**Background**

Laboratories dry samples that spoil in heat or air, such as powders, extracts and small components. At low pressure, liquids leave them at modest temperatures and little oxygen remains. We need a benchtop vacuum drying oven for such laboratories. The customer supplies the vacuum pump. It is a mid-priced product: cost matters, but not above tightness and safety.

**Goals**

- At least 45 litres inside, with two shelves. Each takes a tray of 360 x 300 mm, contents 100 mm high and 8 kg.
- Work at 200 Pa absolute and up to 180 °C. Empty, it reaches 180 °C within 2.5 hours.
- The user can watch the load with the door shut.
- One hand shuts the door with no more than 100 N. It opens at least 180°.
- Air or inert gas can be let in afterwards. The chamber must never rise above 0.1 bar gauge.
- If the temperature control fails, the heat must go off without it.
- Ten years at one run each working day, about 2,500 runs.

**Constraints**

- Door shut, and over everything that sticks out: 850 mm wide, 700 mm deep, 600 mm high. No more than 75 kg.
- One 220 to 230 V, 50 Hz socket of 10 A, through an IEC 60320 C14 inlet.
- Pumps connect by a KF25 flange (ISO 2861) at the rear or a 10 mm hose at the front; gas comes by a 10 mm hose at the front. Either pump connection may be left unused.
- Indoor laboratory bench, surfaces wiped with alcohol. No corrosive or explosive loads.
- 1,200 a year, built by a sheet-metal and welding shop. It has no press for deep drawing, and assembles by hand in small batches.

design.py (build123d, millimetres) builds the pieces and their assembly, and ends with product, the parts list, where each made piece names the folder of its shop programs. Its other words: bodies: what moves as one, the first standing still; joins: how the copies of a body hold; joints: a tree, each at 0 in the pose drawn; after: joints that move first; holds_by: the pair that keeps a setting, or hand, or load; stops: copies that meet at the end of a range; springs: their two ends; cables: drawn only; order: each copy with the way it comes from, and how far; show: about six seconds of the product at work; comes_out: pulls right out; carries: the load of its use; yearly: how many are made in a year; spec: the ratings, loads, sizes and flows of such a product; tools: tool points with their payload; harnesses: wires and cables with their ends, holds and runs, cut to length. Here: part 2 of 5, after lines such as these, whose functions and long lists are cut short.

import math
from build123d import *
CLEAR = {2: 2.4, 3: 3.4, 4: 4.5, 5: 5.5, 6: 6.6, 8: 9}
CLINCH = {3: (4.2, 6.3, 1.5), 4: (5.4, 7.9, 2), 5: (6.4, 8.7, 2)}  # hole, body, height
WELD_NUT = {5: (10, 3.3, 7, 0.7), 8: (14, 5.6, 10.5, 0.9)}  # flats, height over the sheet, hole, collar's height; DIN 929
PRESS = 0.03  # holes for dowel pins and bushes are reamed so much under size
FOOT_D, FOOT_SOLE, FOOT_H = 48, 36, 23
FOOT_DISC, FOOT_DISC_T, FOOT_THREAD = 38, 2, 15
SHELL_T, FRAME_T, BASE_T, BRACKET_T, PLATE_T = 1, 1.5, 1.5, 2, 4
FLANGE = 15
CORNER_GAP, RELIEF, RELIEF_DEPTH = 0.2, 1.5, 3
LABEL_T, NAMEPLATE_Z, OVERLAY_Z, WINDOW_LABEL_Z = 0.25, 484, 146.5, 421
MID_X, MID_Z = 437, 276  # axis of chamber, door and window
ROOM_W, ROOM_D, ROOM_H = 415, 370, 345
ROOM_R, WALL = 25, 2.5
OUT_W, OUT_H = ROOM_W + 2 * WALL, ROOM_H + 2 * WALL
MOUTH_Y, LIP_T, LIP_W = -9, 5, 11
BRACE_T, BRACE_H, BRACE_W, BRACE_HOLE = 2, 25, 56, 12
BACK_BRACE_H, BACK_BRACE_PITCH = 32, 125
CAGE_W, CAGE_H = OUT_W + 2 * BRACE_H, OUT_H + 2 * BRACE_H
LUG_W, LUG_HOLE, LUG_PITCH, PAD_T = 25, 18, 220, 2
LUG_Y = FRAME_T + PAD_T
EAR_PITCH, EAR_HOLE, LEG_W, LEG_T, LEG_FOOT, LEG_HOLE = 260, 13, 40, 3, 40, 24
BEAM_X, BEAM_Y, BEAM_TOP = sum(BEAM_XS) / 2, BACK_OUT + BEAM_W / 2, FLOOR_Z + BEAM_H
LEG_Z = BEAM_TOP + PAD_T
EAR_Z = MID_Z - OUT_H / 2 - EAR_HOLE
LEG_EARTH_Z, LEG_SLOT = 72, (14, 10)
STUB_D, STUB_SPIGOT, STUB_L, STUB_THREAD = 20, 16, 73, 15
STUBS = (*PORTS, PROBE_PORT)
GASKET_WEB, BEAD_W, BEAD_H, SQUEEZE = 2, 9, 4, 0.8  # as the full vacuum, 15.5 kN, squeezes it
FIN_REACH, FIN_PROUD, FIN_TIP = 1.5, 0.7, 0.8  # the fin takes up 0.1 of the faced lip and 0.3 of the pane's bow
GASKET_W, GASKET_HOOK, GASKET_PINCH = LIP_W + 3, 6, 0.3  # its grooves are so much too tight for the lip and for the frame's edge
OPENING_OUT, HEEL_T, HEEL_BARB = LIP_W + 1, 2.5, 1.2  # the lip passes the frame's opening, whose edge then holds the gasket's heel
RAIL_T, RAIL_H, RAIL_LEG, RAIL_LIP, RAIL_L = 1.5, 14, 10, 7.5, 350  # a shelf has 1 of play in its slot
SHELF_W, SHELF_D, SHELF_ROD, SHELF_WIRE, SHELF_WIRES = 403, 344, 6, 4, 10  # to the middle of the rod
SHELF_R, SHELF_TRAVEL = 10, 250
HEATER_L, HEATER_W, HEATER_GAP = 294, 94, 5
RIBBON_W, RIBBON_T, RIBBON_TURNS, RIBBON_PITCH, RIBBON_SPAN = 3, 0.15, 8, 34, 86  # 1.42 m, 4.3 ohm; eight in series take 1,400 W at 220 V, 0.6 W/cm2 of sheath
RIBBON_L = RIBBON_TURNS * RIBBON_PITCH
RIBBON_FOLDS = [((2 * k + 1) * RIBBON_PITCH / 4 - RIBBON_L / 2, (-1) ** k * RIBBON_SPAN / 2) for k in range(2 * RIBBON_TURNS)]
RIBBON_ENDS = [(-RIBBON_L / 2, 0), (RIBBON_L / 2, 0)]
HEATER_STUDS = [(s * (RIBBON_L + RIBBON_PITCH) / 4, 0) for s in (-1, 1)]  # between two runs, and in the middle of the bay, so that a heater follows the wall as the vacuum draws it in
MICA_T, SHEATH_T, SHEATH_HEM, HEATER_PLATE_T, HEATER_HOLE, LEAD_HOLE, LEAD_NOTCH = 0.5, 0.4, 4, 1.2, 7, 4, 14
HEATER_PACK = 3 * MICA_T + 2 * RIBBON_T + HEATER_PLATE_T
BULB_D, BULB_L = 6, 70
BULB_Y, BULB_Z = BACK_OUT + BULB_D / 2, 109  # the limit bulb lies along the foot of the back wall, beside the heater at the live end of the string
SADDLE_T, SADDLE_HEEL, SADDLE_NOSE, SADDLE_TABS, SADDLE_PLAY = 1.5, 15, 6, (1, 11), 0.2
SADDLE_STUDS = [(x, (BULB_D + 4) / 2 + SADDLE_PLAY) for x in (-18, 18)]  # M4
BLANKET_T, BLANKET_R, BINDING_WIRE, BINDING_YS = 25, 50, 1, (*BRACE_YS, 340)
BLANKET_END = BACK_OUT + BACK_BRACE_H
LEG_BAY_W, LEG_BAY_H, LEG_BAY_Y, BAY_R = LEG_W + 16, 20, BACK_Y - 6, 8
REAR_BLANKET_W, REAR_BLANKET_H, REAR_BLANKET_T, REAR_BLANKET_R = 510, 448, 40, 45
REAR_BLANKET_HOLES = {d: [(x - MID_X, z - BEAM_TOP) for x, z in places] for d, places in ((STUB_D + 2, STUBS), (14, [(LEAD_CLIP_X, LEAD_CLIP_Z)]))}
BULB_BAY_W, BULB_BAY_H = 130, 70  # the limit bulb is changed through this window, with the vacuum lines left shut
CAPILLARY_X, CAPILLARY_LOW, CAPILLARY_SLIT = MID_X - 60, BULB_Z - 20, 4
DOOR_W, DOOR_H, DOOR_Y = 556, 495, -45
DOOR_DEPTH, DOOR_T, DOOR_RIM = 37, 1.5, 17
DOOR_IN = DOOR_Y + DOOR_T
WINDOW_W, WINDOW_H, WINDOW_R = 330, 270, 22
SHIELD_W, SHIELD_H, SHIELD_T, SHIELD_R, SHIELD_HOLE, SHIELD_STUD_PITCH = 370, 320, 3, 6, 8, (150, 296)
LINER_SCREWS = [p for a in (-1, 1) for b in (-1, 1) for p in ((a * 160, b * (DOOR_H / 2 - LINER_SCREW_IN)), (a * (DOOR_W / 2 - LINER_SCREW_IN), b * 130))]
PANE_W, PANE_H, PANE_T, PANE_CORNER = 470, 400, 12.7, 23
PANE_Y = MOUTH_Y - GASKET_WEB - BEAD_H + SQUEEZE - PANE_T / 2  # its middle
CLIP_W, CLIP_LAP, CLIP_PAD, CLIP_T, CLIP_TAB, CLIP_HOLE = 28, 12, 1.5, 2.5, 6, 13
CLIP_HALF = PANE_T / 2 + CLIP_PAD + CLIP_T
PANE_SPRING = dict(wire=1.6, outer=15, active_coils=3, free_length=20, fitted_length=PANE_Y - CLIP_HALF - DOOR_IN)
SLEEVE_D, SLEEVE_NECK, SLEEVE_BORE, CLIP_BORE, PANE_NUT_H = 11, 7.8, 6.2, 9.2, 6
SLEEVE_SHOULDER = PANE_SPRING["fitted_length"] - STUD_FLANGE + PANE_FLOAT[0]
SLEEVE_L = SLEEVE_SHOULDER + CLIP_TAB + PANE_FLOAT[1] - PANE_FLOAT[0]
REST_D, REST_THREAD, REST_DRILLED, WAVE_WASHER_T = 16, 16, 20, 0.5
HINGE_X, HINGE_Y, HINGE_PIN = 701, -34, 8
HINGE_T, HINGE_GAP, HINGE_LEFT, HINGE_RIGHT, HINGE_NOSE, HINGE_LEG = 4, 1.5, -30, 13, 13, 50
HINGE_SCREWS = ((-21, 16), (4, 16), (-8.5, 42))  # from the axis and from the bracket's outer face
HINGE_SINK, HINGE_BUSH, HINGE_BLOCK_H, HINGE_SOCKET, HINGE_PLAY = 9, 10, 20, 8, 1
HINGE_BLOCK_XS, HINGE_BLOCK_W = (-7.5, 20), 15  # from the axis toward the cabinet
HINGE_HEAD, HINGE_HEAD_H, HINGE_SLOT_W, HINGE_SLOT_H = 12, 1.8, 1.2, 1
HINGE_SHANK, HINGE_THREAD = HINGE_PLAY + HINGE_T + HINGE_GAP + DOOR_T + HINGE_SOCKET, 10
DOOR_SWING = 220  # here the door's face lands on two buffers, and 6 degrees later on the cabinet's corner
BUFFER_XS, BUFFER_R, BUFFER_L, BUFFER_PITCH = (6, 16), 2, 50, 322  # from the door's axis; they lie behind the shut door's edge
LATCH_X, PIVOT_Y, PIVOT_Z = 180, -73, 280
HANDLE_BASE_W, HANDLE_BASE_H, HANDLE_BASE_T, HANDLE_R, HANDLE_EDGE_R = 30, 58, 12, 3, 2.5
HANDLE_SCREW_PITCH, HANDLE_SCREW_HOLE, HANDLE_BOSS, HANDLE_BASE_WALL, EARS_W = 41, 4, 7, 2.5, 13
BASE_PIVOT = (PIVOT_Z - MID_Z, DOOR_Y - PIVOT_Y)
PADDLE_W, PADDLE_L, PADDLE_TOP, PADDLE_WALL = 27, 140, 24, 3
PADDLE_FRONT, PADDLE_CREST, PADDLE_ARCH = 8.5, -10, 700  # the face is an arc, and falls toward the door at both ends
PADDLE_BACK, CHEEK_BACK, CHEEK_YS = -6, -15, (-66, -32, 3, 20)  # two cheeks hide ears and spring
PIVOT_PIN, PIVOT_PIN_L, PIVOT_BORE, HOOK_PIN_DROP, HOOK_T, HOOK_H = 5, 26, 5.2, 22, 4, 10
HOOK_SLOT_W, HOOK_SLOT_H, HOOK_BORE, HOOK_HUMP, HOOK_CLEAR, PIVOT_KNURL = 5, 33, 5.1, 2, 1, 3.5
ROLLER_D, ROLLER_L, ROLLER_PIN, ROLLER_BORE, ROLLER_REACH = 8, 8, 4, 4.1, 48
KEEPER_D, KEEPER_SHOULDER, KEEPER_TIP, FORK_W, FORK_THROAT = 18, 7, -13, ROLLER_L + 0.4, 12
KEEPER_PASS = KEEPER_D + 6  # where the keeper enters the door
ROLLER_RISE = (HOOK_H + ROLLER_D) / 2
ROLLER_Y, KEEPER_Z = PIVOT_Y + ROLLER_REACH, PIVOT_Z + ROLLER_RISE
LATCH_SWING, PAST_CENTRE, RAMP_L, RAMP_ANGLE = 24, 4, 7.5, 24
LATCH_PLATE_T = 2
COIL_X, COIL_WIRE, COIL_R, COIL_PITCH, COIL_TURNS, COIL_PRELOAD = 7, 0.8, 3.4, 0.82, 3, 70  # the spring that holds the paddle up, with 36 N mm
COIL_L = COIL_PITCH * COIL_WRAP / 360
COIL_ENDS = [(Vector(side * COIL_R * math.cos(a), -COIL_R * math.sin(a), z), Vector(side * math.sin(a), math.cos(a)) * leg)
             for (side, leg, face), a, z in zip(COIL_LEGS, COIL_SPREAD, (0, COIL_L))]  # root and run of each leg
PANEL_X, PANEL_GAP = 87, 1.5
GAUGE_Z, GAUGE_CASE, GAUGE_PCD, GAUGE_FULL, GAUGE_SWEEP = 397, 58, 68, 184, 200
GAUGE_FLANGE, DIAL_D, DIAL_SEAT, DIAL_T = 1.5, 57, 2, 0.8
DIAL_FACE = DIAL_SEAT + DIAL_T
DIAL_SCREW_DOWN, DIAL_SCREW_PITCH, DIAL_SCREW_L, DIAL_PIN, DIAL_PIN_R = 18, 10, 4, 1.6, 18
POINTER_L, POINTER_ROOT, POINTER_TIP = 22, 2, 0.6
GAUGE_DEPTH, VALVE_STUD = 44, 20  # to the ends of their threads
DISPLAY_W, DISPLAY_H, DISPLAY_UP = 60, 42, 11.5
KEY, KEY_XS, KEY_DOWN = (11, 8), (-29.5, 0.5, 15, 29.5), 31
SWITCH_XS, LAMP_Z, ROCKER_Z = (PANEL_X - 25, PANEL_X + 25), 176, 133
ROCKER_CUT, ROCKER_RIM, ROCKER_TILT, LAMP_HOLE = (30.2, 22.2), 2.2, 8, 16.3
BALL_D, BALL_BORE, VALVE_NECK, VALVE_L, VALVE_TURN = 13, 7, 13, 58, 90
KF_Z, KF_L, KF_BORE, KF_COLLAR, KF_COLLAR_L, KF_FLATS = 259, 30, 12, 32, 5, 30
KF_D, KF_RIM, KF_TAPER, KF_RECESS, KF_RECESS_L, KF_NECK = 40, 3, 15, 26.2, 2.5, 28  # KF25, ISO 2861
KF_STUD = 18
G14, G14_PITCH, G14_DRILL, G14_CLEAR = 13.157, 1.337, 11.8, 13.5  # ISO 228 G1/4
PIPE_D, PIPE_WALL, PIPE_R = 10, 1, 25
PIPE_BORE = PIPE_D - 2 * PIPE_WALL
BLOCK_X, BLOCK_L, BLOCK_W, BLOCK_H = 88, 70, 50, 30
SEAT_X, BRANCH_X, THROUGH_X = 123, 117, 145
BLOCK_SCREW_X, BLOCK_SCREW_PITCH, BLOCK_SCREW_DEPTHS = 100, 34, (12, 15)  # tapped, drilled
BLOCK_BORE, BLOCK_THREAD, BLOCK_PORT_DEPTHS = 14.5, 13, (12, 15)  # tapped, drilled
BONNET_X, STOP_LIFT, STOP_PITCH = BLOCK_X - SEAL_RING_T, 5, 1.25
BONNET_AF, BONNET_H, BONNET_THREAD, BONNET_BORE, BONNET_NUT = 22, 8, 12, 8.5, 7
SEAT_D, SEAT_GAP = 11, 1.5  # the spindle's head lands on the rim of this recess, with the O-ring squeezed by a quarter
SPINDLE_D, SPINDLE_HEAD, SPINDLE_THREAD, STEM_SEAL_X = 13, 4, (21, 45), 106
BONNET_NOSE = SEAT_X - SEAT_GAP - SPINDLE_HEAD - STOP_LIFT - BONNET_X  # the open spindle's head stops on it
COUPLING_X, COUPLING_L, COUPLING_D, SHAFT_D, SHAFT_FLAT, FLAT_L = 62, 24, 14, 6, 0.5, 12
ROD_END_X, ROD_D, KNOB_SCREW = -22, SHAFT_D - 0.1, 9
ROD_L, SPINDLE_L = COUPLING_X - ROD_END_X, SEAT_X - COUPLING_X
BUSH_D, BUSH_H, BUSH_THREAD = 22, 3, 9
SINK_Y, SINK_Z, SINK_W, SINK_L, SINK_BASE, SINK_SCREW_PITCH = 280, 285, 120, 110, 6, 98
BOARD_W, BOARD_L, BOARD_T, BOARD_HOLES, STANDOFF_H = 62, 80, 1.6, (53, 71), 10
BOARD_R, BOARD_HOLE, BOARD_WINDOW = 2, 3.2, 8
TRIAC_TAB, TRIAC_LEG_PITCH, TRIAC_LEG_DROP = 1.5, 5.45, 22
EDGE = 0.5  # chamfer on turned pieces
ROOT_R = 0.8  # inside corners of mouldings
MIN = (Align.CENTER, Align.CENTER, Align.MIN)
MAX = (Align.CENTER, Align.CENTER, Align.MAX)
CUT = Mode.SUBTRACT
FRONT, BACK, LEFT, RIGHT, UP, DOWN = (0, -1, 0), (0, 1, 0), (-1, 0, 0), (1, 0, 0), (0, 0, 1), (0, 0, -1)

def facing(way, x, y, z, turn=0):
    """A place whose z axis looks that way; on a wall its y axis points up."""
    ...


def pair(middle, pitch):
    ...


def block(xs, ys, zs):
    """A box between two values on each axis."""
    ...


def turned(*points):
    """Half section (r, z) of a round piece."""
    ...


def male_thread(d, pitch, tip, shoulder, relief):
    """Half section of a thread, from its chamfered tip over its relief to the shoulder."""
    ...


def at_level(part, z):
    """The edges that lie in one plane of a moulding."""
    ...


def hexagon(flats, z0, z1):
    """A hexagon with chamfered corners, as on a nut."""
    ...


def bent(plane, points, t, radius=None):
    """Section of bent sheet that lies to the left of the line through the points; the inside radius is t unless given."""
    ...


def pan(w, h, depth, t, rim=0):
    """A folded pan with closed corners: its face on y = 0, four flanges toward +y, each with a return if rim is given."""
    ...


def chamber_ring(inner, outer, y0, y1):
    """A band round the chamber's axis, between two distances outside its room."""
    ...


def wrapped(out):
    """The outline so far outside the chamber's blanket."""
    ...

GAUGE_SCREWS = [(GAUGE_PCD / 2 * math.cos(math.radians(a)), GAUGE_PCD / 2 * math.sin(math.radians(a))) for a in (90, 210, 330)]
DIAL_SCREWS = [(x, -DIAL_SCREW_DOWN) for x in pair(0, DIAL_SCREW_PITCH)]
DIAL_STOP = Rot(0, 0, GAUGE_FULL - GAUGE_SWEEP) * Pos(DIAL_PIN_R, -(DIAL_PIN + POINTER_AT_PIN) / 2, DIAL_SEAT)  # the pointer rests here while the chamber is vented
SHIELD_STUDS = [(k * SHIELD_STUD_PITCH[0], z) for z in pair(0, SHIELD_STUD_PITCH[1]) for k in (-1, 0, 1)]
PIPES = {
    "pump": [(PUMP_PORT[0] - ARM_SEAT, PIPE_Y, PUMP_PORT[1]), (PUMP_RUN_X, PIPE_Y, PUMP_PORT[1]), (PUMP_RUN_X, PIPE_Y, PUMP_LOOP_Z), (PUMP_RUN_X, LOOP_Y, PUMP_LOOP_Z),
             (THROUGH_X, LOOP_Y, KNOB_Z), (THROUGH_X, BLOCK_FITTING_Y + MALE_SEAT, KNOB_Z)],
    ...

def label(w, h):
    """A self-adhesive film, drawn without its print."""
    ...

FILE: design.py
def make_switch_overlay():
    with BuildPart() as overlay:
        add(label(93, 86))
        with Locations(*[(x - PANEL_X, LAMP_Z - OVERLAY_Z) for x in SWITCH_XS]):
            Hole(LAMP_HOLE / 2)
        with Locations(*[(x - PANEL_X, ROCKER_Z - OVERLAY_Z) for x in SWITCH_XS]):
            Box(ROCKER_CUT[1] + 1.4, ROCKER_CUT[0] + 1.4, 1, mode=CUT)  # the snap wedges pass
    return overlay.part



def make_chamber_wrapper():  # one sheet, butt welded along the floor beside the heaters
    # The sheet is matt, hot rolled and pickled (1D), and stays unpolished: in a vacuum it warms the load by radiation
    return chamber_ring(0, WALL, 0, ROOM_D - LIP_T)


def make_chamber_lip():  # faced flat within 0.1 once the chamber is welded
    return chamber_ring(0, LIP_W, 0, LIP_T)


def make_chamber_back():
    with BuildPart() as back:
        with BuildSketch():
            RectangleRounded(OUT_W, OUT_H, ROOM_R + WALL)
            with Locations(*[(x, -OUT_H / 2) for x in pair(0, EAR_PITCH)]):  # ears for the legs
                RectangleRounded(30, 2 * EAR_HOLE + 20, 4)
                with Locations((0, -EAR_HOLE)):
                    Circle(WELD_NUT[5][2] / 2, mode=CUT)
            with Locations(*[(x - MID_X, z - MID_Z) for x, z in STUBS]):
                Circle(STUB_SPIGOT / 2, mode=CUT)
        extrude(amount=WALL)
    return back.part


def channel(length, width, height, t):
    """A folded channel along x that stands on the edges of its legs."""
    with BuildPart() as body:
        extrude(bent(Plane.YZ, [(width / 2, 0), (width / 2, height), (-width / 2, height), (-width / 2, 0)], t), length / 2, both=True)
    return body.part


def mitred_brace(wall, web):
    """One side of a ring round the chamber. Its legs follow the wall's round corners to a mitre and are welded to them, so that the ring is deepest where it bends most."""
    bend, corner = 2 * BRACE_T, ROOM_R + WALL
    mitre = BRACE_H - bend
    with BuildPart() as brace:
        with Locations((0, 0, -corner)):
            add(channel(wall + 2 * mitre, BRACE_W, BRACE_H + corner, BRACE_T))
        with BuildSketch(Plane.XZ):
            Polygon((wall / 2 - corner, -corner), (wall / 2 + mitre, -corner), (wall / 2 + mitre, mitre), align=None)
            with Locations((wall / 2, 0)):
                Circle(BRACE_HOLE / 2)
            mirror(about=Plane.YZ)
            RectangleRounded(wall, wall, corner, align=(Align.CENTER, Align.MAX))
        extrude(amount=BRACE_W / 2, both=True, mode=CUT)
        add(block(pair(0, web), pair(0, BRACE_W - 2 * bend), (BRACE_H - BRACE_T, BRACE_H)))  # the web runs on to the next
    return brace.part


def make_roof_brace():  # also under the floor
    return mitred_brace(OUT_W, CAGE_W)


def make_side_brace():
    return mitred_brace(OUT_H, CAGE_H - 2 * BRACE_T)


def make_back_brace():
    return channel(OUT_W, BRACE_W, BACK_BRACE_H, BRACE_T)


def make_shelf_rail():
    """The shelf slides on the lower leg; the shorter lip above keeps it from tipping."""
    with BuildPart() as rail:
        extrude(bent(Plane.YZ, [(RAIL_H / 2, RAIL_LEG - RAIL_LIP), (RAIL_H / 2, RAIL_LEG), (-RAIL_H / 2, RAIL_LEG), (-RAIL_H / 2, 0)], RAIL_T), RAIL_L / 2, both=True)
    return rail.part


def make_chamber_lug():
    with BuildPart() as lug:
        extrude(bent(Plane.YZ, [(0, BRACE_H), (0, 0), (25, 0)], WALL), LUG_W / 2, both=True)
        with Locations(facing(FRONT, 0, 0, LUG_HOLE)):
            Hole(WELD_NUT[5][2] / 2)
    return lug.part


def make_lug_pad():  # keeps the chamber's heat from the frame
    with BuildPart() as pad:
        with BuildSketch():
            RectangleRounded(LUG_W, 2 * (BRACE_H - LUG_HOLE), 2)
            Circle(CLEAR[5] / 2, mode=CUT)
        extrude(amount=PAD_T)
    return pad.part


def make_chamber_leg():
    with BuildPart() as leg:
        extrude(bent(Plane.YZ, [(0, EAR_Z - LEG_Z + 10), (0, 0), (LEG_FOOT, 0)], LEG_T), LEG_W / 2, both=True)
        with Locations(facing(FRONT, 0, 0, EAR_Z - LEG_Z)):
            Hole(CLEAR[5] / 2)
        with BuildSketch():
            with Locations((0, LEG_HOLE)):
                SlotOverall(*LEG_SLOT, rotation=90)  # the hot chamber grows toward the back and to both sides
        extrude(amount=LEG_T, mode=CUT)
        with Locations(facing(FRONT, 0, 0, LEG_EARTH_Z - LEG_Z)):
            Hole(CLINCH[4][0] / 2)  # the left leg takes the nut for the chamber's earth lead
    return leg.part


def make_leg_pad():
    with BuildPart() as pad:
        with BuildSketch():
            RectangleRounded(LEG_W, 2 * (LEG_FOOT - LEG_HOLE), 2)
            Circle(CLEAR[5] / 2, mode=CUT)
        extrude(amount=PAD_T)
    return pad.part


def make_port_stub():  # Rp1/4, ISO 7-1
    bore, spigot, body, thread = G14_DRILL / 2, STUB_SPIGOT / 2 - 0.1, STUB_D / 2, G14 / 2
    with BuildPart() as stub:
        revolve(turned((bore, -WALL), (spigot, -WALL), (spigot, 0), (body, 0), (body, STUB_L), (thread, STUB_L), (thread, STUB_L - STUB_THREAD), (bore, STUB_L - STUB_THREAD)), Axis.Z)
        chamfer(stub.edges().group_by(Axis.Z)[-1], EDGE)
    return stub.part


def make_gasket():
    """Pinches the lip, whose face lies on y = 0. Its heel snaps into the frame's opening, which shuts it in all round, so that it can't grow off the lip when hot or come away on the pane.
    The door's springs flatten the thin fin for the first seal; the broad bead, 60 Shore A, then bears the vacuum."""
    web, face, hook, draft = -GASKET_WEB, -GASKET_WEB - BEAD_H, LIP_W - GASKET_HOOK, 0.3
    jaw, heel, seat = LIP_T - GASKET_PINCH, OPENING_OUT - HEEL_T, OPENING_OUT + GASKET_PINCH
    skirt, catch, toe = -MOUTH_Y, FRAME_T + CORNER_GAP - MOUTH_Y, LUG_Y - CORNER_GAP - MOUTH_Y
    fin = (GASKET_W + FIN_REACH, face - FIN_PROUD)
    bead = [(draft, face), (BEAD_W + draft, face)]
    with BuildPart() as gasket:
        with BuildSketch(Plane((ROOM_W / 2, 0, 0))):
            Polygon((0, 0), (0, web), *bead, (BEAD_W + 2 * draft, web), (GASKET_W - GASKET_WEB, web), (fin[0] - FIN_TIP, fin[1]), fin, (GASKET_W, web - 1), (GASKET_W, skirt),
                    (seat, skirt), (seat, catch), (OPENING_OUT + HEEL_BARB, catch), (OPENING_OUT + HEEL_BARB, catch + 0.5), (OPENING_OUT, toe), (heel, toe),
                    (heel, jaw + GASKET_WEB), (hook, jaw + GASKET_WEB), (hook, jaw), (LIP_W, jaw), (LIP_W, 0), align=None)
            fillet([vertices().sort_by_distance(corner)[0] for corner in bead], 0.5)
        with BuildSketch(Plane.XZ, mode=Mode.PRIVATE) as mouth:
            RectangleRounded(ROOM_W, ROOM_H, ROOM_R)
        sweep(path=mouth.sketch.wire())
    return gasket.part


def make_shelf_frame():  # hard-drawn wire; the butt weld that closes it is drawn as a gap
    x, y, butt = SHELF_W / 2, SHELF_D / 2, CORNER_GAP / 2
    with BuildPart() as frame:
        with BuildLine():
            FilletPolyline((butt, y), (x, y), (x, -y), (-x, -y), (-x, y), (-butt, y), radius=SHELF_R)
        with BuildSketch(Plane((butt, y, 0), z_dir=RIGHT)):
            Circle(SHELF_ROD / 2)
        sweep()
    return frame.part


def make_shelf_wire():
    with BuildPart() as wire:
        Cylinder(SHELF_WIRE / 2, SHELF_W + SHELF_ROD)
    return wire.part


# ---- Heaters and insulation

def heater_layer(t):
    with BuildPart() as layer:
        with BuildSketch():
            RectangleRounded(HEATER_L, HEATER_W, 3)
            with Locations(*HEATER_STUDS):
                Circle(HEATER_HOLE / 2, mode=CUT)
        extrude(amount=t)
    return layer.part


def make_heater_card():  # a notch holds each fold of the ribbon
    with BuildPart() as card:
        add(heater_layer(MICA_T))
        with BuildSketch():
            with Locations(*[(x, math.copysign(HEATER_W / 2, y)) for x, y in RIBBON_FOLDS]):
                RectangleRounded(RIBBON_W + 2, HEATER_W - RIBBON_SPAN, 0.8)
        extrude(amount=MICA_T, mode=CUT)
    return card.part


def make_heater_ribbon():
    """Wound flat round the card, which lies on z = 0. Both ends lie on top, where the leads are spot welded on."""
    (x0, y0), (x1, y1) = RIBBON_FOLDS[:2]
    tail = Vector(x1 - x0, y0 - y1).normalized() * LEAD_HOLE
    corners = [Vector(RIBBON_ENDS[0]) - tail, *map(Vector, RIBBON_FOLDS), Vector(RIBBON_ENDS[1]) + tail]
    runs, half = [sorted(ends, key=lambda p: p.Y) for ends in zip(corners, corners[1:])], Vector(RIBBON_W / 2, 0)
    with BuildPart() as ribbon:
        for z, side in ((MICA_T, runs[::2]), (-RIBBON_T, runs[1::2])):
            with BuildSketch(Plane.XY.offset(z)):
                for a, b in side:
                    Polygon(a - half, a + half, b + half, b - half, align=None)
            extrude(amount=RIBBON_T)
        with Locations(*[(x, y + math.copysign(RIBBON_T / 2, y), MICA_T / 2) for x, y in RIBBON_FOLDS]):
            Box(RIBBON_W, RIBBON_T, MICA_T + 2 * RIBBON_T)
    return ribbon.part


def make_inner_mica():
    return heater_layer(MICA_T)


def make_outer_mica():
    with BuildPart() as mica:
        add(heater_layer(MICA_T))
        with Locations(*RIBBON_ENDS):
            Hole(LEAD_HOLE / 2)
    return mica.part


def make_heater_plate():  # spreads the nuts' force; a notch in each end keeps it clear of the lead
    with BuildPart() as plate:
        add(heater_layer(HEATER_PLATE_T))
        with BuildSketch():
            with GridLocations(HEATER_L, 0, 2, 1):
                SlotCenterToCenter(HEATER_L - RIBBON_L, LEAD_NOTCH)
        extrude(amount=HEATER_PLATE_T, mode=CUT)
    return plate.part


def make_heater_sheath():  # its two hems hold micas, card and plate together
    with BuildPart() as sheath:
        with BuildSketch(Plane.YZ):
            with Locations((0, SHEATH_T + HEATER_PACK / 2)):
                SlotCenterToCenter(HEATER_W, HEATER_PACK + 2 * SHEATH_T)
                SlotCenterToCenter(HEATER_W, HEATER_PACK, mode=CUT)
                Rectangle(HEATER_W - 2 * SHEATH_HEM, HEATER_PACK, align=(Align.CENTER, Align.MIN), mode=CUT)
        extrude(amount=HEATER_L / 2, both=True)
        with Locations(*HEATER_STUDS):
            Hole(HEATER_HOLE / 2)
    return sheath.part


def make_bulb_saddle():
    """Its heel stands on the wall, z = 0, and two nuts draw it down on the bulb, which lies along x, shut in by the nose, the studs and a tab at each end."""
    knee, end = BULB_D / 2 * math.tan(math.radians(45 / 2)), BULB_L / 2 + SADDLE_PLAY
    with BuildPart() as saddle:
        extrude(bent(Plane.YZ, [(-SADDLE_NOSE, BULB_D + knee - SADDLE_NOSE), (-knee, BULB_D), (SADDLE_HEEL, BULB_D), (SADDLE_HEEL, 0)], SADDLE_T), end - 2 * SADDLE_T, both=True)
        extrude(bent(Plane.XZ.offset(-SADDLE_TABS[1]), [(-end, 1), (-end, BULB_D), (end, BULB_D), (end, 1)], SADDLE_T), SADDLE_TABS[1] - SADDLE_TABS[0])
        with Locations(*SADDLE_STUDS):
            Hole(CLEAR[4] / 2)
    return saddle.part


def make_chamber_blanket():  # wool, cut off the roll with a knife and wrapped once round the rings, whose corners squeeze it
    with BuildPart() as wrap:
        with BuildSketch(Plane.XZ.offset(-BLANKET_END)):
            add(wrapped(0))
            Rectangle(CAGE_W, CAGE_H, mode=CUT)
        extrude(amount=BLANKET_END - FLANGE)
        with BuildSketch():  # bays for the chamber's legs
            with Locations(*[(x, LEG_BAY_Y) for x in pair(0, EAR_PITCH)]):
                RectangleRounded(LEG_BAY_W, ROOM_D, BAY_R, align=(Align.CENTER, Align.MIN))
        extrude(amount=-CAGE_H, mode=CUT)
    return wrap.part


def make_rear_blanket():  # a fibre board: it stands on the beam, hangs on the stubs and shuts the wrap's open end
    with BuildPart() as board:
        with BuildSketch():
            RectangleRounded(REAR_BLANKET_W, REAR_BLANKET_H, REAR_BLANKET_R, align=(Align.CENTER, Align.MIN))
            for d, places in REAR_BLANKET_HOLES.items():
                with Locations(*places):
                    Circle(d / 2, mode=CUT)
            with GridLocations(EAR_PITCH, 0, 2, 1):
                RectangleRounded(LEG_BAY_W, 2 * LEG_BAY_H, BAY_R, mode=CUT)
            with Locations((0, BULB_Z - BEAM_TOP)):
                RectangleRounded(BULB_BAY_W, BULB_BAY_H, BAY_R, mode=CUT)
        extrude(amount=REAR_BLANKET_T)
    return board.part


def make_blanket_plug():  # an offcut of the wool, slit for the capillary and stuffed into the board's window
    with BuildPart() as plug:
        with BuildSketch():
            RectangleRounded(BULB_BAY_W, BULB_BAY_H, BAY_R)
            SlotCenterPoint((-BULB_BAY_W / 2, CAPILLARY_LOW - BULB_Z), (CAPILLARY_X - MID_X, CAPILLARY_LOW - BULB_Z), CAPILLARY_SLIT, mode=CUT)
        extrude(amount=BLANKET_T)
    return plug.part


# ---- Door

def make_door_pan():
    axis = (HINGE_X - MID_X, HINGE_Y - DOOR_Y)
    with BuildPart() as door:
        add(pan(DOOR_W, DOOR_H, DOOR_DEPTH, DOOR_T, DOOR_RIM))
        with BuildSketch(Plane.XZ):
            RectangleRounded(WINDOW_W, WINDOW_H, WINDOW_R)
            with Locations((LATCH_X - MID_X, 0)):
                Rectangle(HOOK_SLOT_W + 1, HOOK_SLOT_H)
                with GridLocations(0, HANDLE_SCREW_PITCH, 1, 2):
                    Circle(HANDLE_SCREW_HOLE / 2)
        extrude(amount=-DOOR_T, mode=CUT)
        with BuildSketch(Plane.XZ.offset(-DOOR_DEPTH)):
            with Locations((LATCH_X - MID_X, KEEPER_Z - MID_Z)):
                Circle(KEEPER_PASS / 2)
            with Locations(*LINER_SCREWS):
                Circle(CLINCH[3][0] / 2)
        extrude(amount=DOOR_T, mode=CUT)
        with Locations(axis):
            Hole(HINGE_PIN / 2 + 0.25)
        with BuildSketch(Plane.XY.offset(-DOOR_H / 2)):
            with Locations((0, PANE_Y - DOOR_Y)):
                Circle(CLEAR[6] / 2)
        extrude(amount=DOOR_T, mode=CUT)
    return door.part


def make_door_liner():
    inset, room = 4, GASKET_W + 10  # the opening swings clear of the gasket
    with BuildPart() as liner:
        with BuildSketch():
            RectangleRounded(DOOR_W - 2 * inset, DOOR_H - 2 * inset, 3)
            RectangleRounded(ROOM_W + 2 * room, ROOM_H + 2 * room, ROOM_R + room, mode=CUT)
            with Locations((LATCH_X - MID_X, KEEPER_Z - MID_Z)):
                Circle(KEEPER_PASS / 2, mode=CUT)
            with Locations(*LINER_SCREWS):
                Circle(CLEAR[3] / 2, mode=CUT)
        extrude(amount=SHELL_T)
    return liner.part


def make_shield():
    with BuildPart() as shield:
        with BuildSketch():
            RectangleRounded(SHIELD_W, SHIELD_H, SHIELD_R)
            with Locations(*SHIELD_STUDS):
                Circle(SHIELD_HOLE / 2, mode=CUT)  # room to grow when hot
        extrude(amount=SHIELD_T)
    return shield.part


def make_shield_strip():
    with BuildPart() as strip:
        with BuildSketch():
            RectangleRounded(SHIELD_W - 10, 18, 2)
            with GridLocations(SHIELD_STUD_PITCH[0], 0, 3, 1):
                Circle(CLEAR[4] / 2, mode=CUT)
        extrude(amount=DOOR_T)
    return strip.part


def make_pane():
    with BuildPart() as pane:
        Box(PANE_W, PANE_H, PANE_T)
        chamfer(pane.edges().filter_by(Axis.Z), PANE_CORNER)
        chamfer(pane.edges().filter_by(Plane.XY), 0.8)
    return pane.part


def make_pane_clip():  # an extruded section that takes a corner of the pane; its stud lies on the z axis
    mouth, web = -CLIP_HOLE - CLIP_LAP, CLIP_PAD - CLIP_HOLE
    jaw = CLIP_HALF - CLIP_T
    with BuildPart() as clip:
        with BuildSketch(Plane.XZ):
            Polygon((mouth, CLIP_HALF), (mouth, jaw), (web, jaw), (web, -jaw), (mouth, -jaw), (mouth, -CLIP_HALF), (web + CLIP_T, -CLIP_HALF),
                    (web + CLIP_T, CLIP_HALF - CLIP_TAB), (9, CLIP_HALF - CLIP_TAB), (9, CLIP_HALF), align=None)
            fillet(vertices(), 0.5)
        extrude(amount=CLIP_W / 2, both=True)
        Hole(CLIP_BORE / 2)
    return clip.part


def make_pane_pad():
    mouth, edge, face = -CLIP_HOLE - CLIP_LAP, -CLIP_HOLE, PANE_T / 2
    with BuildPart() as pad:
        with BuildSketch(Plane.XZ):
            Polygon((mouth, face + CLIP_PAD), (mouth, face), (edge, face), (edge, -face), (mouth, -face), (mouth, -face - CLIP_PAD),
                    (edge + CLIP_PAD, -face - CLIP_PAD), (edge + CLIP_PAD, face + CLIP_PAD), align=None)
            fillet(vertices().group_by(Axis.X)[-1], 0.5)
        extrude(amount=CLIP_W / 2, both=True)
    return pad.part


def ring(outside, bore, height, edge=0):
    with BuildPart() as body:
        with BuildSketch():
            Circle(outside / 2)
            Circle(bore / 2, mode=CUT)
        extrude(amount=height)
        if edge:
            chamfer(body.edges().filter_by(GeomType.CIRCLE), edge)
    return body.part


def coil_spring(spring):
    return ring(spring["outer"], spring["outer"] - 2 * spring["wire"], spring["fitted_length"])


def make_pane_spring():  # 68 N as drawn
    return coil_spring(PANE_SPRING)


def make_pane_sleeve():  # the nut clamps it on the stud's flange; the clip floats on its neck
    with BuildPart() as sleeve:
        Cylinder(SLEEVE_D / 2, SLEEVE_SHOULDER, align=MIN)
        Cylinder(SLEEVE_NECK / 2, SLEEVE_L, align=MIN)
        Hole(SLEEVE_BORE / 2)
    return sleeve.part


def make_pane_rest():  # carries the pane's weight
    with BuildPart() as rest:
        Cylinder(REST_D / 2, (DOOR_H - PANE_H) / 2 - DOOR_T, align=MIN)
        Cylinder(5 / 2, REST_DRILLED, align=MIN, mode=CUT)
        Cylinder(6 / 2, REST_THREAD, align=MIN, mode=CUT)  # M6
        levels = rest.edges().group_by(Axis.Z)
        chamfer(levels[0] + levels[-1], EDGE)
    return rest.part


def make_lower_hinge():
    """Its outer face lies on z = 0 and the door's axis on z."""
    with BuildPart() as bracket:
        extrude(bent(Plane.YZ.offset(HINGE_LEFT), [(-HINGE_NOSE, 0), (-HINGE_Y, 0), (-HINGE_Y, HINGE_LEG)], HINGE_T, 5), HINGE_RIGHT - HINGE_LEFT)
        fillet(bracket.edges().filter_by(Axis.Z).group_by(Axis.Y)[0], HINGE_T)
        Hole((HINGE_BUSH - PRESS) / 2)
        with Locations(*[facing(FRONT, x, -HINGE_Y - HINGE_T, z) for x, z in HINGE_SCREWS]):
            CounterSinkHole(CLEAR[4] / 2, HINGE_SINK / 2, HINGE_T, 90)
    return bracket.part


def make_upper_hinge():
    with BuildPart() as bracket:
        add(make_lower_hinge())
        mirror(about=Plane.XY, mode=Mode.REPLACE)
    return bracket.part


def make_hinge_block():  # welded into the door's corner
    with BuildPart() as body:
        add(block(HINGE_BLOCK_XS, pair(0, HINGE_BLOCK_W), (0, HINGE_BLOCK_H)))
        with Locations(facing(DOWN, 0, 0, 0)):
            CounterBoreHole(6 / 2, HINGE_PIN / 2, HINGE_SOCKET)  # M6; the socket takes the pin's shank, and spares the thread the bending
    return body.part


def make_hinge_pin():  # a slotted shoulder screw, M6, set with thread locker
    shank, head, bevel = HINGE_PIN / 2 - 0.03, HINGE_HEAD / 2, 0.8
    with BuildPart() as pin:
        revolve(turned((0, -HINGE_SHANK - HINGE_THREAD), *male_thread(6, 1, -HINGE_SHANK - HINGE_THREAD, -HINGE_SHANK, 2), (shank - EDGE, -HINGE_SHANK), (shank, EDGE - HINGE_SHANK),
                       (shank, 0), (head, 0), (head, HINGE_HEAD_H), (0, HINGE_HEAD_H)), Axis.Z)
        chamfer(pin.edges().group_by(Axis.Z)[-1], bevel)
        with Locations((0, 0, HINGE_HEAD_H)):
            Box(HINGE_SLOT_W, HINGE_HEAD, HINGE_SLOT_H, align=MAX, mode=CUT)
    return pin.part


def make_hinge_bush():
    return ring(HINGE_BUSH, HINGE_PIN, HINGE_T, 0.2)


def make_thrust_washer():
    return ring(16, HINGE_PIN + 0.2, HINGE_GAP)


def make_door_buffer():  # an extruded section, 60 Shore A; x runs from the door's axis and z out from the frame, and the door's heel passes over its slope
    swing, crest = math.radians(DOOR_SWING), BUFFER_XS[1] - BUFFER_R
    rise = (HINGE_Y - DOOR_Y + BUFFER_R - crest * math.sin(swing)) / math.cos(swing) - HINGE_Y
    with BuildPart() as buffer:
        with BuildSketch(Plane.XZ):
            Polygon((BUFFER_XS[0], 0), (BUFFER_XS[1], 0), (BUFFER_XS[1], rise), Vector(crest, rise) + Vector(0, BUFFER_R).rotate(Axis.Z, 35), (BUFFER_XS[0], BUFFER_R), align=None)
            with Locations((crest, rise)):
                Circle(BUFFER_R)
        extrude(amount=BUFFER_L / 2, both=True)
    return buffer.part

# ---- Latch

def handle_base_moulding():
    """Stands on the door with z out and y up; open underneath."""
    wall, pivot, draft, ear_r = HANDLE_BASE_WALL, BASE_PIVOT, 1, 4.8
    pilot = HANDLE_BASE_T - 0.7 * wall
    with BuildPart() as base:
        with BuildSketch():
            RectangleRounded(HANDLE_BASE_W, HANDLE_BASE_H, HANDLE_R)
        extrude(amount=HANDLE_BASE_T, taper=draft)
        fillet(base.edges().group_by(Axis.Z)[-1], HANDLE_EDGE_R)
        with BuildSketch():
            RectangleRounded(HANDLE_BASE_W - 2 * wall, HANDLE_BASE_H - 2 * wall, wall / 2)
        extrude(amount=HANDLE_BASE_T - wall, taper=draft, mode=CUT)
        with GridLocations(0, HANDLE_SCREW_PITCH, 1, 2):  # the screw bosses stand clear of the walls
            Cone(HANDLE_BOSS / 2, HANDLE_BOSS / 2 + 0.1, HANDLE_BASE_T - wall, align=MIN)
            Cone(2.9 / 2, 2.7 / 2, pilot, align=MIN, mode=CUT)
        fillet(at_level(base, HANDLE_BASE_T - wall) + at_level(base, pilot), ROOT_R)
        with BuildPart():  # two ears
            with BuildSketch(Plane.YZ):
                Polygon((pivot[0] - 9, HANDLE_BASE_T - 1), (pivot[0] + 9, HANDLE_BASE_T - 1), (pivot[0] + ear_r, pivot[1]), (pivot[0] - ear_r, pivot[1]), align=None)
                with Locations(pivot):
                    Circle(ear_r)
            extrude(amount=EARS_W, both=True)
            with BuildSketch(Plane.XZ):
                Polygon((HOOK_SLOT_W / 2, HANDLE_BASE_T - 1), (EARS_W / 2, HANDLE_BASE_T - 1), (EARS_W / 2 - 0.3, pivot[1] + ear_r + 1), (HOOK_SLOT_W / 2 + 0.3, pivot[1] + ear_r + 1), align=None)
                mirror(about=Plane.YZ)
            extrude(amount=HANDLE_BASE_H, both=True, mode=Mode.INTERSECT)
        fillet([edge for wire in base.faces().filter_by(Axis.Z).sort_by(Axis.Z)[-1].inner_wires() for edge in wire.edges()], ROOT_R)
        with BuildSketch():
            RectangleRounded(HOOK_SLOT_W, HOOK_SLOT_H, ROOT_R)
        extrude(amount=HANDLE_BASE_T + ROOT_R, mode=CUT)
    return base.part


def make_handle_base():
    with BuildPart() as base:
        add(handle_base_moulding())
        with Locations(facing(RIGHT, 0, *BASE_PIVOT)):
            Hole(PIVOT_BORE / 2)
    return base.part


def paddle_arch(depth=0):
    """The drum on which the paddle's face lies, or one so far under it."""
    with BuildPart() as drum:
        with Locations(facing(RIGHT, 0, PADDLE_CREST, PADDLE_FRONT - PADDLE_ARCH)):
            Cylinder(PADDLE_ARCH - depth, 2 * PADDLE_W)
    return drum.part


def paddle_rim():
    """Side view of the room behind the paddle's rim, which steps back along the cheeks."""
    far, rim = PADDLE_L + PADDLE_TOP, list(zip(CHEEK_YS, (PADDLE_BACK, CHEEK_BACK, CHEEK_BACK, PADDLE_BACK)))
    with BuildSketch(Plane.YZ) as room:
        Polygon((far, PADDLE_BACK), *rim[::-1], (-far, PADDLE_BACK), (-far, 2 * CHEEK_BACK), (far, 2 * CHEEK_BACK), align=None)
        for corner, radius in zip(rim, (80, 30, 12, 2)):
            fillet(room.vertices().sort_by_distance(corner)[0], radius)
    return room.sketch


def paddle_moulding():
    """The pivot lies along x through the origin, with z out and y up; open toward the door."""
    plan, depth, draft = Plane((0, PADDLE_TOP - PADDLE_L / 2, CHEEK_BACK - 1)), PADDLE_FRONT - CHEEK_BACK + 2, 1
    rib_t, rib_l, rib_back, rib_draft = 2, 18, -HOOK_H / 2, 0.15
    with BuildPart() as room:
        with BuildSketch(plan):
            RectangleRounded(PADDLE_W - 2 * PADDLE_WALL, PADDLE_L - 2 * PADDLE_WALL, PADDLE_WALL / 2)
        extrude(amount=depth, taper=draft)
        with BuildSketch(Plane((0, -HOOK_PIN_DROP, rib_back))):  # two ribs take the hook's tail
            with GridLocations(HOOK_T + rib_t + 2 * (ROOT_R + rib_draft), 0, 2, 1):
                SlotOverall(rib_l, rib_t, rotation=90)
        extrude(amount=depth, taper=-draft / 2, mode=CUT)
        add(paddle_arch(PADDLE_WALL), mode=Mode.INTERSECT)
        fillet(room.faces().sort_by(Axis.Z)[-1].edges(), ROOT_R)
    with BuildPart() as paddle:
        with BuildSketch(plan):
            RectangleRounded(PADDLE_W, PADDLE_L, HANDLE_R)
        extrude(amount=depth, taper=draft)
        add(paddle_arch(), mode=Mode.INTERSECT)
        fillet(paddle.faces().sort_by(Axis.Z)[-1].edges(), PADDLE_WALL / 2)
        add(room.part, mode=CUT)
        extrude(paddle_rim(), PADDLE_W, both=True, mode=CUT)
    return paddle.part


def make_paddle():
    with BuildPart() as paddle:
        add(paddle_moulding())
        with Locations(facing(RIGHT, 0, 0, 0), facing(RIGHT, 0, -HOOK_PIN_DROP, 0)):
            Hole((PIVOT_PIN - PRESS) / 2)
    return paddle.part


def make_paddle_pin():  # slips through hook and ears; its knurled end, at the top, bites in the paddle's cheek
    return dowel(PIVOT_PIN, PIVOT_PIN_L)


def make_hook():
    """In its own plane, from the pivot: x toward the cabinet, y up. The ramp draws the door in, and the finger's flat passes dead centre before the heel meets the handle's base."""
    half, tail = HOOK_H / 2, HOOK_PIN_DROP + 8
    heel, hump, neck = DOOR_Y - HANDLE_BASE_T - PIVOT_Y, half + HOOK_HUMP, half - HOOK_CLEAR
    lean = math.atan2(ROLLER_RISE, ROLLER_REACH) + math.radians(PAST_CENTRE)
    normal, along = Vector(math.cos(lean), math.sin(lean)), Vector(-math.sin(lean), math.cos(lean))
    touch = Vector(ROLLER_REACH, ROLLER_RISE) + normal * (ROLLER_D / 2 + ROLLER_BORE - ROLLER_PIN)  # drawn with play, which the pane's springs take up
    root, knee = touch - along * ((touch.Y - neck) / along.Y), touch + along * 5.5
    tip = knee + along.rotate(Axis.Z, -RAMP_ANGLE) * RAMP_L
    with BuildPart() as hook:
        with BuildSketch():
            Polygon((-half, hump), (-half, -tail), (heel, -tail), (heel, 6 - tail), (half, 12 - tail), (half, -half), (root.X + 6, -half), (root.X + 6, touch.Y),
                    tip + normal * 3, tip, knee, root, (ROLLER_REACH - ROLLER_D / 2, neck), (HOOK_H, hump), align=None)
            for corner, radius in (((-half, hump), 4), ((half, -half), 4), ((root.X + 6, -half), 4), ((root.X + 6, touch.Y), 10), (knee, 10), (tip, 1), (tip + normal * 3, 1), (root, 1.5)):
                fillet(vertices().sort_by_distance(Vector(corner))[0], radius)
            with Locations((0, 0), (0, -HOOK_PIN_DROP)):
                Circle(HOOK_BORE / 2, mode=CUT)
        extrude(amount=HOOK_T)
    return hook.part


def make_latch_plate():  # backs the handle and stops the open hook
    swing = math.radians(LATCH_SWING)
    stop = PIVOT_Z - MID_Z - HOOK_H / 2 / math.cos(swing) - (DOOR_IN + LATCH_PLATE_T - PIVOT_Y) * math.tan(swing)
    with BuildPart() as plate:
        with BuildSketch():
            RectangleRounded(22, HANDLE_SCREW_PITCH + 16, 2)
            with Locations((0, stop)):
                Rectangle(HOOK_SLOT_W, HOOK_SLOT_H / 2 - stop, align=(Align.CENTER, Align.MIN), mode=CUT)
            with GridLocations(0, HANDLE_SCREW_PITCH, 1, 2):
                Circle(HANDLE_SCREW_HOLE / 2, mode=CUT)
        extrude(amount=LATCH_PLATE_T)
    return plate.part


def make_latch_spring():  # close wound on the pivot pin; both legs point down, one on the base and one under the paddle's grip, so the open hook passes under the roller
    with BuildPart() as spring:
        with Locations((0, 0, -COIL_PITCH / 2)):
            add(ring(2 * COIL_R + COIL_PITCH, 2 * COIL_R - COIL_PITCH, COIL_L + COIL_PITCH))
        for root, run in COIL_ENDS:
            with BuildSketch(Plane(root, z_dir=run)):
                Circle(COIL_WIRE / 2)
            extrude(amount=run.length)
    return spring.part


def make_keeper():  # a fork on an M8 shank, z out from the frame's face
    roller = -ROLLER_Y
    top = roller + ROLLER_D / 2 + 1
    with BuildPart() as keeper:
        revolve(turned((0, KEEPER_TIP), *male_thread(8, 1.25, KEEPER_TIP, KEEPER_SHOULDER, 2), (KEEPER_D / 2, KEEPER_SHOULDER), (KEEPER_D / 2, top), (0, top)), Axis.Z)
        chamfer(keeper.edges().group_by(Axis.Z)[-1], 2 * EDGE)
        with Locations((0, 0, FORK_THROAT)):
            Box(FORK_W, KEEPER_D, top, align=MIN, mode=CUT)
        with Locations(facing(RIGHT, 0, 0, roller)):
            Hole((ROLLER_PIN - PRESS) / 2)
    return keeper.part


def make_keeper_roller():
    return ring(ROLLER_D, ROLLER_BORE, ROLLER_L, 0.3)


# ---- Vacuum lines

def pipe(name):
    """A bent tube whose first end lies at the origin."""
    points = [Vector(p) - Vector(PIPES[name][0]) for p in PIPES[name]]
    with BuildPart() as tube:
        with BuildLine():
            if len(points) > 2:
                FilletPolyline(*points, radius=PIPE_R)
            else:
                Line(*points)
        with BuildSketch(Plane((0, 0, 0), z_dir=points[1])):
            Circle(PIPE_D / 2)
            Circle(PIPE_BORE / 2, mode=CUT)
        sweep()
    return tube.part


def make_pump_pipe():  # chamber to valve block
    return pipe("pump")


def make_nozzle_pipe():  # valve block to the pump valve
    return pipe("nozzle")


def make_port_pipe():  # rear port to the stop valve
    return pipe("port")


def make_vent_pipe():  # chamber to tee
    return pipe("vent")


def make_gas_pipe():  # tee to the vent valve
    return pipe("gas")


def make_gauge_pipe():  # tee to gauge
    return pipe("gauge")


def make_kf_port():
    """KF25 flange to ISO 2861 on a G1/4 bulkhead stud; its shoulder lies on z = 0."""
    rim, neck, collar = KF_D / 2, KF_NECK / 2, KF_COLLAR / 2
    root = KF_L - KF_RIM - (rim - neck) * math.tan(math.radians(KF_TAPER))
    point = (KF_BORE - PIPE_BORE) / 2 * math.tan(math.radians(20))
    with BuildPart() as port:
        revolve(turned((PIPE_BORE / 2, -KF_STUD), *male_thread(G14, G14_PITCH, -KF_STUD, 0, 2), (collar, 0), (collar, KF_COLLAR_L), (neck, KF_COLLAR_L), (neck, root), (rim, KF_L - KF_RIM), (rim, KF_L),
                       (KF_BORE / 2, KF_L), (KF_BORE / 2, KF_COLLAR_L), (PIPE_BORE / 2, KF_COLLAR_L - point)), Axis.Z)
        with Locations((0, 0, KF_L)):
            Cylinder(KF_RECESS / 2, KF_RECESS_L, align=MAX, mode=CUT)
        with GridLocations(0, KF_FLATS + KF_COLLAR, 1, 2):  # a spanner holds the collar against the nut
            Box(KF_COLLAR, KF_COLLAR, KF_COLLAR_L, align=MIN, mode=CUT)
    return port.part


def make_valve_block():  # the stop valve's axis is x, from the bonnet's face
    seat, through, branch = SEAT_X - BLOCK_X, THROUGH_X - BLOCK_X, BRANCH_X - BLOCK_X
    with BuildPart() as body:
        add(block((0, BLOCK_L), pair(0, BLOCK_W), pair(0, BLOCK_H)))
        with Locations(facing(LEFT, 0, 0, 0)):
            CounterSinkHole(16 / 2, 16 / 2 + 0.2, BLOCK_THREAD, 90)  # M16 x 1.5
            Hole(BLOCK_BORE / 2, seat - SEAT_GAP)
            Hole(SEAT_D / 2, seat)
            Hole(BALL_BORE / 2, through)
        with Locations(facing(FRONT, through, -BLOCK_W / 2, 0), facing(BACK, through, BLOCK_W / 2, 0), facing(BACK, branch, BLOCK_W / 2, 0)):
            CounterSinkHole(G14 / 2, 14 / 2, BLOCK_PORT_DEPTHS[0], 90)  # G1/4, ISO 228
            Hole(G14_DRILL / 2, BLOCK_PORT_DEPTHS[1])
            Hole(PIPE_BORE / 2, BLOCK_W / 2)
        with Locations(*[facing(DOWN, BLOCK_SCREW_X - BLOCK_X, y, -BLOCK_H / 2) for y in pair(0, BLOCK_SCREW_PITCH)]):
            CounterSinkHole(5 / 2, CLEAR[5] / 2, BLOCK_SCREW_DEPTHS[0], 90)  # M5
            Hole(4.2 / 2, BLOCK_SCREW_DEPTHS[1])
    return body.part


def make_bonnet():  # M16 x 1.5; its shoulder lies on z = 0
    thread = male_thread(16, 1.5, -BONNET_THREAD, 0, 2.5)
    bore, lead_in = BONNET_BORE / 2, 1.5
    with BuildPart() as bonnet:
        add(hexagon(BONNET_AF, 0, BONNET_H))
        revolve(turned((0, -BONNET_NOSE), (thread[0][0], -BONNET_NOSE), *thread, (0, 0)), Axis.Z)
        with Locations((0, 0, BONNET_H)):
            CounterSinkHole(8 / 2, 8 / 2 + EDGE, counter_sink_angle=90)  # M8
        revolve(turned((0, -BONNET_NUT), (bore, -BONNET_NUT), (bore, lead_in - BONNET_NOSE), (bore + EDGE, -BONNET_NOSE), (0, -BONNET_NOSE)), Axis.Z, mode=CUT)  # the stem seal runs here
    return bonnet.part


def shaft_flat(z):
    """What is milled off a shaft for a set screw, from this height on."""
    return block(pair(0, SHAFT_D), (SHAFT_FLAT - SHAFT_D / 2, -SHAFT_D), (z, z + FLAT_L))


def make_spindle():  # z runs from the seat toward the knob
    head, stem, tail = SEAT_GAP + SPINDLE_HEAD, BONNET_BORE / 2 - 0.05, SHAFT_D / 2 - 0.02
    nose, neck, nose_l, neck_l = BALL_BORE / 2 - 0.1, 6 / 2, 1, 2  # the seat seal snaps over the nose
    groove, root = pair(SEAT_X - STEM_SEAL_X, 2), 6.1 / 2
    tip = SEAT_GAP - neck_l - nose_l
    with BuildPart() as spindle:
        revolve(turned((0, tip), (nose, tip), (nose, tip + nose_l), (neck, tip + nose_l), (neck, SEAT_GAP), (SPINDLE_D / 2, SEAT_GAP), (SPINDLE_D / 2, head),
                       (stem, head), (stem, groove[0]), (root, groove[0]), (root, groove[1]), (stem, groove[1]), (stem, SPINDLE_THREAD[0]),
                       *male_thread(8, STOP_PITCH, SPINDLE_THREAD[1], SPINDLE_THREAD[0], 2)[:0:-1], (tail, SPINDLE_THREAD[1]), (tail, SPINDLE_L), (0, SPINDLE_L)), Axis.Z)
        ends = spindle.edges().group_by(Axis.Z)
        chamfer(ends[0] + ends[-1], 0.3)
        add(shaft_flat(SPINDLE_L - FLAT_L), mode=CUT)
    return spindle.part


def make_coupling():
    with BuildPart() as coupling:
        Cylinder(COUPLING_D / 2, COUPLING_L)
        Hole(SHAFT_D / 2)
        chamfer(coupling.edges().filter_by(GeomType.CIRCLE), EDGE)
        with Locations(*[facing(FRONT, 0, 0, z) for z in pair(0, COUPLING_L / 2)]):
            Cylinder(4 / 2, COUPLING_D, align=MIN, mode=CUT)  # M4
    return coupling.part


def make_valve_rod():
    with BuildPart() as rod:
        Cylinder(ROD_D / 2, ROD_L, align=MIN)
        chamfer(rod.edges().filter_by(GeomType.CIRCLE), EDGE)
        add([shaft_flat(0), shaft_flat(ROD_L - FLAT_L)], mode=CUT)
    return rod.part


def make_rod_bush():  # M10 x 0.75
    with BuildPart() as bush:
        revolve(turned((0, -BUSH_THREAD), *male_thread(10, 0.75, -BUSH_THREAD, 0, 1.5), (BUSH_D / 2, 0), (BUSH_D / 2, BUSH_H), (0, BUSH_H)), Axis.Z)
        Hole(SHAFT_D / 2)
        chamfer(bush.edges().group_by(Axis.Z)[-1], EDGE)
    return bush.part


# ---- Triac module

def make_heat_sink():
    fin_h, fin_root, fin_tip, fin_pitch = 20, 3, 2, 8
    with BuildPart() as sink:
        with BuildSketch(Plane.XZ):
            Rectangle(SINK_W, SINK_BASE, align=(Align.CENTER, Align.MIN))
            with Locations(*[(s * ((SINK_W - fin_root) / 2 - k * fin_pitch), SINK_BASE) for s in (-1, 1) for k in range(4)]):
                Polygon((-fin_root / 2, 0), (fin_root / 2, 0), (fin_tip / 2, fin_h), (-fin_tip / 2, fin_h), align=None)
        extrude(amount=SINK_L / 2, both=True)
        with GridLocations(0, SINK_SCREW_PITCH, 1, 2):
            Hole(CLEAR[4] / 2)
        with GridLocations(*BOARD_HOLES, 2, 2):
            Hole(3 / 2)  # M3
        Hole(3 / 2)  # M3, for the triac
    return sink.part


def make_triac_board():
    with BuildPart() as board:
        with BuildSketch():
            RectangleRounded(BOARD_W, BOARD_L, BOARD_R)
            Circle(BOARD_WINDOW / 2, mode=CUT)  # a driver reaches the triac's screw
            with GridLocations(*BOARD_HOLES, 2, 2):
                Circle(BOARD_HOLE / 2, mode=CUT)
            with Locations((0, -TRIAC_LEG_DROP)):
                with GridLocations(TRIAC_LEG_PITCH, 0, 3, 1):
                    Circle(1.5 / 2, mode=CUT)
        extrude(amount=BOARD_T)
    return board.part


# ---- Bought units. Panel devices have the panel's face on z = 0 and look to +z.

def make_foot():
    with BuildPart() as foot:
        Cone(FOOT_SOLE / 2, FOOT_D / 2, FOOT_H, align=MAX)
        fillet(foot.edges().group_by(Axis.Z)[0], 2.5)
        Cylinder(FOOT_DISC / 2, FOOT_DISC_T, align=MAX, mode=CUT)
    return foot.part


def make_foot_stud():
    with BuildPart() as stud:
        Cylinder(FOOT_DISC / 2, FOOT_DISC_T, align=MAX)
        Cylinder(8 / 2, FOOT_THREAD, align=MIN)  # M8
        chamfer(stud.edges().group_by(Axis.Z)[-1], 0.8)
    return stud.part


def make_gauge_case():
    with BuildPart() as case:
        revolve(turned((0, -24), (GAUGE_CASE / 2, -24), (GAUGE_CASE / 2, 0), (35, 0), (35, GAUGE_FLANGE), (31, GAUGE_FLANGE), (31, 9), (DIAL_D / 2, 9), (DIAL_D / 2, DIAL_SEAT), (0, DIAL_SEAT)), Axis.Z)
        fillet(case.edges().group_by(Axis.Z)[-1].sort_by(SortBy.RADIUS)[-1], 2.2)
        with Locations(*GAUGE_SCREWS):
            Cylinder(3.1, GAUGE_FLANGE, align=MIN)
            Hole(CLEAR[3] / 2)
        with Locations(*[(x, y, DIAL_SEAT) for x, y in DIAL_SCREWS]):
            Cylinder(2 / 2, DIAL_SCREW_L, align=MAX, mode=CUT)  # M2
    return case.part


def make_gauge_stem():
    with BuildPart() as stem:
        add(block(pair(0, 14), pair(0, 14), (-32, -24)))
        revolve(turned((0, -32), (G14 / 2, -32), (G14 / 2, 1 - GAUGE_DEPTH), (G14 / 2 - 1, -GAUGE_DEPTH), (1.5, -GAUGE_DEPTH), (1.5, -34), (0, -34)), Axis.Z)
    return stem.part


def make_gauge_dial():
    with BuildPart() as dial:
        with BuildSketch(Plane.XY.offset(DIAL_SEAT)):
            Circle(DIAL_D / 2 - 0.1)
        extrude(amount=DIAL_T)
        with BuildSketch(Plane.XY.offset(DIAL_FACE)):
            with PolarLocations(21, 51, GAUGE_FULL - GAUGE_SWEEP, GAUGE_SWEEP, endpoint=True):
                Rectangle(2, 0.3)
            with PolarLocations(20, 11, GAUGE_FULL - GAUGE_SWEEP, GAUGE_SWEEP, endpoint=True):
                Rectangle(4, 0.6)
        extrude(amount=-0.5, mode=CUT)
        with Locations(*DIAL_SCREWS):
            Hole(CLEAR[2] / 2)
        with Locations(DIAL_STOP):
            Hole(DIAL_PIN / 2)
    return dial.part


def make_dial_screw():
    high = 0.7
    with BuildPart() as screw:
        Cylinder(4 / 2, high, align=MIN)
        fillet(screw.edges().group_by(Axis.Z)[-1], high / 2)
        revolve(shank(2, DIAL_SCREW_L), Axis.Z)
        with Locations((0, 0, high)):
            Box(0.6, 4, high, mode=CUT)
    return screw.part


def make_gauge_window():
    with BuildPart() as window:
        with Locations((0, 0, 6.5)):
            Cylinder(DIAL_D / 2, 2, align=MIN)
    return window.part


def make_gauge_pointer():
    with BuildPart() as pointer:
        with BuildSketch(Plane.XY.offset(DIAL_FACE + 0.8).rotated((0, 0, GAUGE_FULL))):
            Polygon((-12, 0), (POINTER_L, 0), (POINTER_L, POINTER_TIP / 2), (0, POINTER_ROOT / 2), (-12, 1.6), align=None)
            mirror(about=Plane.XZ)
        extrude(amount=0.5)
        with Locations((0, 0, DIAL_FACE)):
            Cylinder(2.8, 1.8, align=MIN)
    return pointer.part


def controller_windows():
    with BuildSketch() as windows:
        with Locations((0, DISPLAY_UP)):
            Rectangle(DISPLAY_W, DISPLAY_H)
        with Locations(*[(x, -KEY_DOWN) for x in KEY_XS]):
            RectangleRounded(*KEY, 1)
    return windows.sketch
